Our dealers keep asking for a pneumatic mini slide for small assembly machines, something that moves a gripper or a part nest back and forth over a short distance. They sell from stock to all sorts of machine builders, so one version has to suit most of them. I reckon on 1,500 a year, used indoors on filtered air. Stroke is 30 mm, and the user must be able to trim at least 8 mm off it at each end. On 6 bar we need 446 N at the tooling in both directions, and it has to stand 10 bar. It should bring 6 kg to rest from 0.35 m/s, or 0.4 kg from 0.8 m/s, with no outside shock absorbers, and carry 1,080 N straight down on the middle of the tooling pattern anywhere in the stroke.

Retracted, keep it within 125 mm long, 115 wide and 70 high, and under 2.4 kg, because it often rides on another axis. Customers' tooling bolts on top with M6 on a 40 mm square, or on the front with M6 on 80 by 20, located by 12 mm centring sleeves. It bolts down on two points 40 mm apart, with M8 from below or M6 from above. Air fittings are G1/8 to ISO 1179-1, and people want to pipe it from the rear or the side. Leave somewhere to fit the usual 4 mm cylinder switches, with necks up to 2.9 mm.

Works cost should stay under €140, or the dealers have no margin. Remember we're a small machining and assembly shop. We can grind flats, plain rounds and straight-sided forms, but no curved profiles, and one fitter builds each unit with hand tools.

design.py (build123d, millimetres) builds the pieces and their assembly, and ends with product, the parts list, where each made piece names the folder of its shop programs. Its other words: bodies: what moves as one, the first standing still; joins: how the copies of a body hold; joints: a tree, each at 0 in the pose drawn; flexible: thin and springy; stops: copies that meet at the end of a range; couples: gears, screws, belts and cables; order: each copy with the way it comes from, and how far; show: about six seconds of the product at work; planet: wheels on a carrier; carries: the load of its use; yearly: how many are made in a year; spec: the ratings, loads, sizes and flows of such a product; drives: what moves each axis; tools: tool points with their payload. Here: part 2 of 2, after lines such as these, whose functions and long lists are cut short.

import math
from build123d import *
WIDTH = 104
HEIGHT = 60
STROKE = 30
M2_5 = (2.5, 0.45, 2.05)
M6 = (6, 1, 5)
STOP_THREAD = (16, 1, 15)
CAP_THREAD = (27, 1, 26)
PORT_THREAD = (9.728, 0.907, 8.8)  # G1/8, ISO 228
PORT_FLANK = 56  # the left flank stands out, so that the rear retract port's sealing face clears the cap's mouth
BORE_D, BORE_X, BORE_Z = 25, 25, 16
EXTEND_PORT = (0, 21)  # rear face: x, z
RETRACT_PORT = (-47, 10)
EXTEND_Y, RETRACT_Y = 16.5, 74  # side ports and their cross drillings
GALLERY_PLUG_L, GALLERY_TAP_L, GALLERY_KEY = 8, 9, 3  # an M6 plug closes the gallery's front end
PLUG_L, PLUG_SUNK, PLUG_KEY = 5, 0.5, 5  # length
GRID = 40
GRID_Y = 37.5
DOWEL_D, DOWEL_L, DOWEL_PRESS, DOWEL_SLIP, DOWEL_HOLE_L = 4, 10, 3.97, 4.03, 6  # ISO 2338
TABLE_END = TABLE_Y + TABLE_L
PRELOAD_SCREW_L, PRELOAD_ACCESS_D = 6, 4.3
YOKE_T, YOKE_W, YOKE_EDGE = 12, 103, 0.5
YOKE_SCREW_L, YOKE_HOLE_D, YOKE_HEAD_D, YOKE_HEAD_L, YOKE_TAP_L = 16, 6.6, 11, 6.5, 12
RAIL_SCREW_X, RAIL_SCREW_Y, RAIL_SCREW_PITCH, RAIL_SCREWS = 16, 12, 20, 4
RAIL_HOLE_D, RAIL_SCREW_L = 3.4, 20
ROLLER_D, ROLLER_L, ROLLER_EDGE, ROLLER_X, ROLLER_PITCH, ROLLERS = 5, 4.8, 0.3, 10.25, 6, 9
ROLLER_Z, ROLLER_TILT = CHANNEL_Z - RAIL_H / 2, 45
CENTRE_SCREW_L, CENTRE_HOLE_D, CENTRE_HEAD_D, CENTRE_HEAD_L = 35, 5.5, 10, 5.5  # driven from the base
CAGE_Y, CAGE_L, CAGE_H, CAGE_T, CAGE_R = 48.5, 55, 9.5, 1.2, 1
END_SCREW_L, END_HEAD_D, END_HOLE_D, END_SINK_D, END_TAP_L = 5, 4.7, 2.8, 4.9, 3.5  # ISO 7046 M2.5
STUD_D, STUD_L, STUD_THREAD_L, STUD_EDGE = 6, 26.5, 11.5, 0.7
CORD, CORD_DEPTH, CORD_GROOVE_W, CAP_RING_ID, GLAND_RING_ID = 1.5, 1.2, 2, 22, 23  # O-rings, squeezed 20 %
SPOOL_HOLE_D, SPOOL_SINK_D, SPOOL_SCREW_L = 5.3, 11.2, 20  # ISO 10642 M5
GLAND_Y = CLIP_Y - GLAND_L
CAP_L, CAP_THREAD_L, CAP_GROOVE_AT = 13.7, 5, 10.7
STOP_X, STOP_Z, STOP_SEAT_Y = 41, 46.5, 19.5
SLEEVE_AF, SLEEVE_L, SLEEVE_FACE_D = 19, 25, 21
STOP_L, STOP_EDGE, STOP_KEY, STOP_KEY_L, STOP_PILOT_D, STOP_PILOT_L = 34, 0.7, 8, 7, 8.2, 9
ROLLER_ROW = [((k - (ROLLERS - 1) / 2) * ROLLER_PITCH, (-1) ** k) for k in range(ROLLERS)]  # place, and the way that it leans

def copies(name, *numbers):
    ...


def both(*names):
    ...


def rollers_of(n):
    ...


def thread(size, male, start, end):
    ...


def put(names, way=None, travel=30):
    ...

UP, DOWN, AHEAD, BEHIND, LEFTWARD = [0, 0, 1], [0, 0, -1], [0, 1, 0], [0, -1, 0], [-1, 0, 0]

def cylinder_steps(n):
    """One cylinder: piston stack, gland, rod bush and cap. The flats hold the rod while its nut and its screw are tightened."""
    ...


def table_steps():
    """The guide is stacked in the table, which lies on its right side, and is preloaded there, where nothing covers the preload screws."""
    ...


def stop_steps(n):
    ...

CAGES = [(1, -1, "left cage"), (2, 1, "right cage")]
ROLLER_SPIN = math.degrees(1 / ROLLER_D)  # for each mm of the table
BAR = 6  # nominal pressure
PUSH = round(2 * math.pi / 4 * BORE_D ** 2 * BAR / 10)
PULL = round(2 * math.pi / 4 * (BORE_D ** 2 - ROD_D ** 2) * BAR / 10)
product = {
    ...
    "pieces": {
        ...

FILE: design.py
        "Rear cap": {"folder": "cap", "material": "aluminium 6061-T6", "finish": "#8f9190 satin anodised aluminium",
                     "threads": [thread(CAP_THREAD, True, (0, 0, 0), (0, 0, CAP_THREAD_L))]},
        "Rod bush": {"folder": "spool", "material": "free-cutting steel 11SMnPb30", "finish": "zinc steel"},
        "Stop cartridge": {"folder": "cartridge", "material": "free-cutting steel 11SMnPb30", "finish": "zinc steel",
                           "threads": [thread(STOP_THREAD, True, (0, 0, 0), (0, 0, STOP_L))]},
        "Stop sleeve": {"folder": "sleeve", "material": "free-cutting steel 11SMnPb30", "finish": "zinc steel",
                        "threads": [thread(STOP_THREAD, False, (0, 0, 0), (0, 0, SLEEVE_L))]},
        "Buffer": {"folder": "buffer", "material": "TPU", "finish": "black rubber"},
        "Striker": {"folder": "striker", "material": "steel C45", "finish": "blackened steel"},
        "Guide roller": {"bought": f"hardened and ground cylindrical roller {ROLLER_D} x {ROLLER_L} for crossed-roller guides", "material": "bearing steel 100Cr6",
                         "finish": "steel", "grams": 0.73},
        "Ring magnet": {"bought": "bonded ferrite ring magnet 24 x 14 x 4", "material": "ferrite", "finish": "dark grey plastic", "grams": 4.4},
        "Piston seal": {"bought": "double-acting pneumatic piston seal 25 x 18 x 2, HNBR, 10 bar", "material": "rubber NBR", "finish": "black rubber", "grams": 0.6},  # HNBR
        "Rod seal": {"bought": "pneumatic rod seal with wiper 10 x 16 x 4, HNBR, 10 bar", "material": "rubber NBR", "finish": "black rubber", "grams": 0.5},  # HNBR
        "Rod bearing": {"bought": "wrapped plain bearing ISO 3547 10 x 12 x 8, bronze with PTFE lining", "material": "phosphor bronze", "finish": "bronze", "grams": 2.1},
        "Bore O-ring": {"bought": f"ORING {CAP_RING_ID}x{CORD}", "material": "rubber NBR"},
        "Gland O-ring": {"bought": f"ORING {GLAND_RING_ID}x{CORD}", "material": "rubber NBR"},
        "Stud O-ring": {"bought": f"ORING {STUD_D}x{CORD}", "material": "rubber NBR"},
        "Retaining ring": {"bought": "internal circlip DIN 472 27 x 1.2", "material": "spring steel", "finish": "blackened steel", "grams": 1.6, "flexible": True},
        "Piston nut": {"bought": "ISO7040 M6"},
        "Rod screw": {"bought": f"ISO10642 M5x{SPOOL_SCREW_L}"},
        "Rail screw": {"bought": f"ISO4762 M3x{RAIL_SCREW_L}", "finish": "zinc steel"},
        "Centre rail screw": {"bought": f"ISO4762 M5x{CENTRE_SCREW_L}"},
        "Yoke screw": {"bought": f"ISO4762 M6x{YOKE_SCREW_L}", "finish": "zinc steel"},
        "Preload screw": {"bought": f"ISO4026 M4x{PRELOAD_SCREW_L}", "finish": "blackened steel"},
        "End screw": {"bought": f"countersunk cross-head screw ISO 7046 M2.5 x {END_SCREW_L}", "material": "steel", "finish": "zinc steel", "grams": 0.2,
                      "threads": [thread(M2_5, True, (0, 0, (M2_5[0] - END_HEAD_D) / 2), (0, 0, -END_SCREW_L))]},
        "Dowel": {"bought": f"ISO2338 {DOWEL_D}x{DOWEL_L}"},
        "Port plug": {"bought": "socket plug G1/8 with thread sealant", "material": "brass", "finish": "nickel", "grams": 2.5,
                      "threads": [thread(PORT_THREAD, True, (0, 0, 0), (0, 0, -PLUG_L))]},
        "Gallery plug": {"bought": f"socket plug M6 x {GALLERY_PLUG_L} with thread sealant", "material": "stainless steel 304", "finish": "stainless steel", "grams": 1.1,
                         "threads": [thread(M6, True, (0, 0, 0), (0, 0, -GALLERY_PLUG_L))]},
    },
    "bodies": {
        "body": ["Body-1"],
        "table": ["Table-1", "Yoke-1", "Striker-1", "Stop cartridge-2", "Buffer-2", "Stop sleeve-2", *copies("Dowel", 3, 4),
                  *both("Outer rail", "Rod", "Magnet carrier", "Wear ring", "Ring magnet", "Piston", "Piston seal", "Stud O-ring", "Piston nut", "Rod bush", "Rod screw"),
                  *[copy for name in ("Rail end plate", "End screw", "Yoke screw", "Preload screw") for copy in copies(name, 1, 2, 3, 4)],
                  *copies("Rail screw", *range(1, 2 * RAIL_SCREWS + 1))],
        **{cage: [f"Roller cage-{n}"] for n, side, cage in CAGES},
        **{roller.lower(): [roller] for n, side, cage in CAGES for roller in rollers_of(n)},
    },
    "joins": [
        ["Striker-1", "Table-1", "press"], ["Striker-2", "Body-1", "press"],
        *[[dowel, "Body-1", "press"] for dowel in copies("Dowel", 1, 2)],
        *[[dowel, "Table-1", "press"] for dowel in copies("Dowel", 3, 4)],
        *[[f"Rod bearing-{n}", f"Gland-{n}", "press"] for n in (1, 2)],
        *[[f"Buffer-{n}", f"Stop cartridge-{n}", "snap"] for n in (1, 2)],
        *[[ring, "Body-1", "snap"] for ring in both("Retaining ring")],  # closed with pliers, it springs into its groove
    ],
    "joints": [
        {"name": "slide", "type": "slide", "on": "body", "moves": "table", "at": [0, CAGE_Y, ROLLER_Z], "axis": AHEAD, "range": [0, STROKE]},
        *[{"name": cage, "type": "slide", "on": "body", "moves": cage, "at": [side * ROLLER_X, CAGE_Y, ROLLER_Z], "axis": AHEAD, "range": [0, STROKE / 2]}
          for n, side, cage in CAGES],
        *[{"name": roller.lower(), "type": "hinge", "on": cage, "moves": roller.lower(), "at": [side * ROLLER_X, CAGE_Y + y, ROLLER_Z],
           "axis": list(Vector(UP).rotate(Axis.Y, -side * lean * ROLLER_TILT))}
          for n, side, cage in CAGES for roller, (y, lean) in zip(rollers_of(n), ROLLER_ROW)],
    ],
    "couples": [  # the rollers run between straight rails, as planets do between sun and ring, and carry their cages half as far as the table
        *[{"follows": cage, "drive": "slide", "ratio": 0.5, "friction": True, "planet": True, "between": [rollers_of(n)[0], "Centre rail-1"]}
          for n, side, cage in CAGES],
        *[{"follows": roller.lower(), "drive": "slide", "ratio": side * ROLLER_SPIN, "friction": True, "planet": True, "between": [roller, f"Outer rail-{n}"]}
          for n, side, cage in CAGES for roller in rollers_of(n)],
    ],
    # Beyond each end of the stroke, pistons, cages, lug and yoke have room for all that the buffer gives.
    # Each stop can be screwed in to shorten the stroke by 10. It is set with air on, which squeezes its buffer; here the buffers only touch
    "stops": [{"joint": "slide", "at": 0, "between": ["Striker-1", "Buffer-1"]}, {"joint": "slide", "at": STROKE, "between": ["Buffer-2", "Striker-2"]}],
    "drives": [{"joint": "slide", "by": ["Body-1", "Piston-1"], "rated": PULL, "peak": PUSH, "speed": 800}],
    "tools": [{"on": "Table-1", "at": [0, GRID_Y + GRID / 2, HEIGHT], "payload_kg": 6}],  # a buffer takes 0.45 J: this load at 0.35 m/s, or 0.4 kg at full speed
    "order": [
        put("Body-1"), put("Gallery plug-1", AHEAD, 10), put("Striker-2", BEHIND, 15), put(copies("Dowel", 1, 2), UP, 10),
        *cylinder_steps(1), *cylinder_steps(2),
        put(both("Port plug"), BEHIND, 10),
        *table_steps(),
        # With both rods pushed home, the forks drop over their bushes; the dowels then go through the yoke into the table
        put("Yoke-1", UP), put(copies("Dowel", 3, 4), AHEAD, 20), put(copies("Yoke screw", 1, 2, 3, 4), AHEAD),
        *stop_steps(1), *stop_steps(2),
    ],
    "show": [{"move": {"slide": STROKE}, "seconds": 1.2}, {"move": {"slide": STROKE}, "seconds": 0.5}, {"move": {"slide": 0}, "seconds": 1.2},
             {"move": {"slide": 0}, "seconds": 0.5}, {"move": {"slide": STROKE}, "seconds": 0.6}, {"move": {"slide": 0}, "seconds": 0.6},
             {"move": {"slide": STROKE}, "seconds": 0.6}, {"move": {"slide": 0}, "seconds": 0.6}],
    "carries": [{"on": ["Table-1"], "newtons": 1080}],
    "spec": {
        "size": [TABLE_END + YOKE_T + SLEEVE_L - STOP_SEAT_Y, PORT_FLANK + WIDTH / 2, HEIGHT],
        "grams": 2000,
        "mates": [["Body-1", "G1/8"], ["Table-1", "M6"]],
        "work": [{"drive": "slide", "by": "fluid", "out": "slide", "travel": STROKE, "newtons": round(0.9 * PULL), "rated": PULL}],
        "loads": [{"in": "Body-1", "bar": 10}, {"on": "Table-1", "newtons": 1080, "way": DOWN, "at": [0, GRID_Y + GRID / 2, HEIGHT]}],
        "flows": [{"of": "air", "bar": BAR, "in": [3 - PORT_FLANK, EXTEND_Y, EXTEND_PORT[1]], "out": [BORE_X, EXTEND_Y, BORE_Z + 9], "bore": 3},
                  {"of": "air", "bar": BAR, "in": [3 - PORT_FLANK, RETRACT_Y, RETRACT_PORT[1]], "out": [BORE_X, GLAND_Y - 5, BORE_Z + 9], "bore": 3}],
    },
}
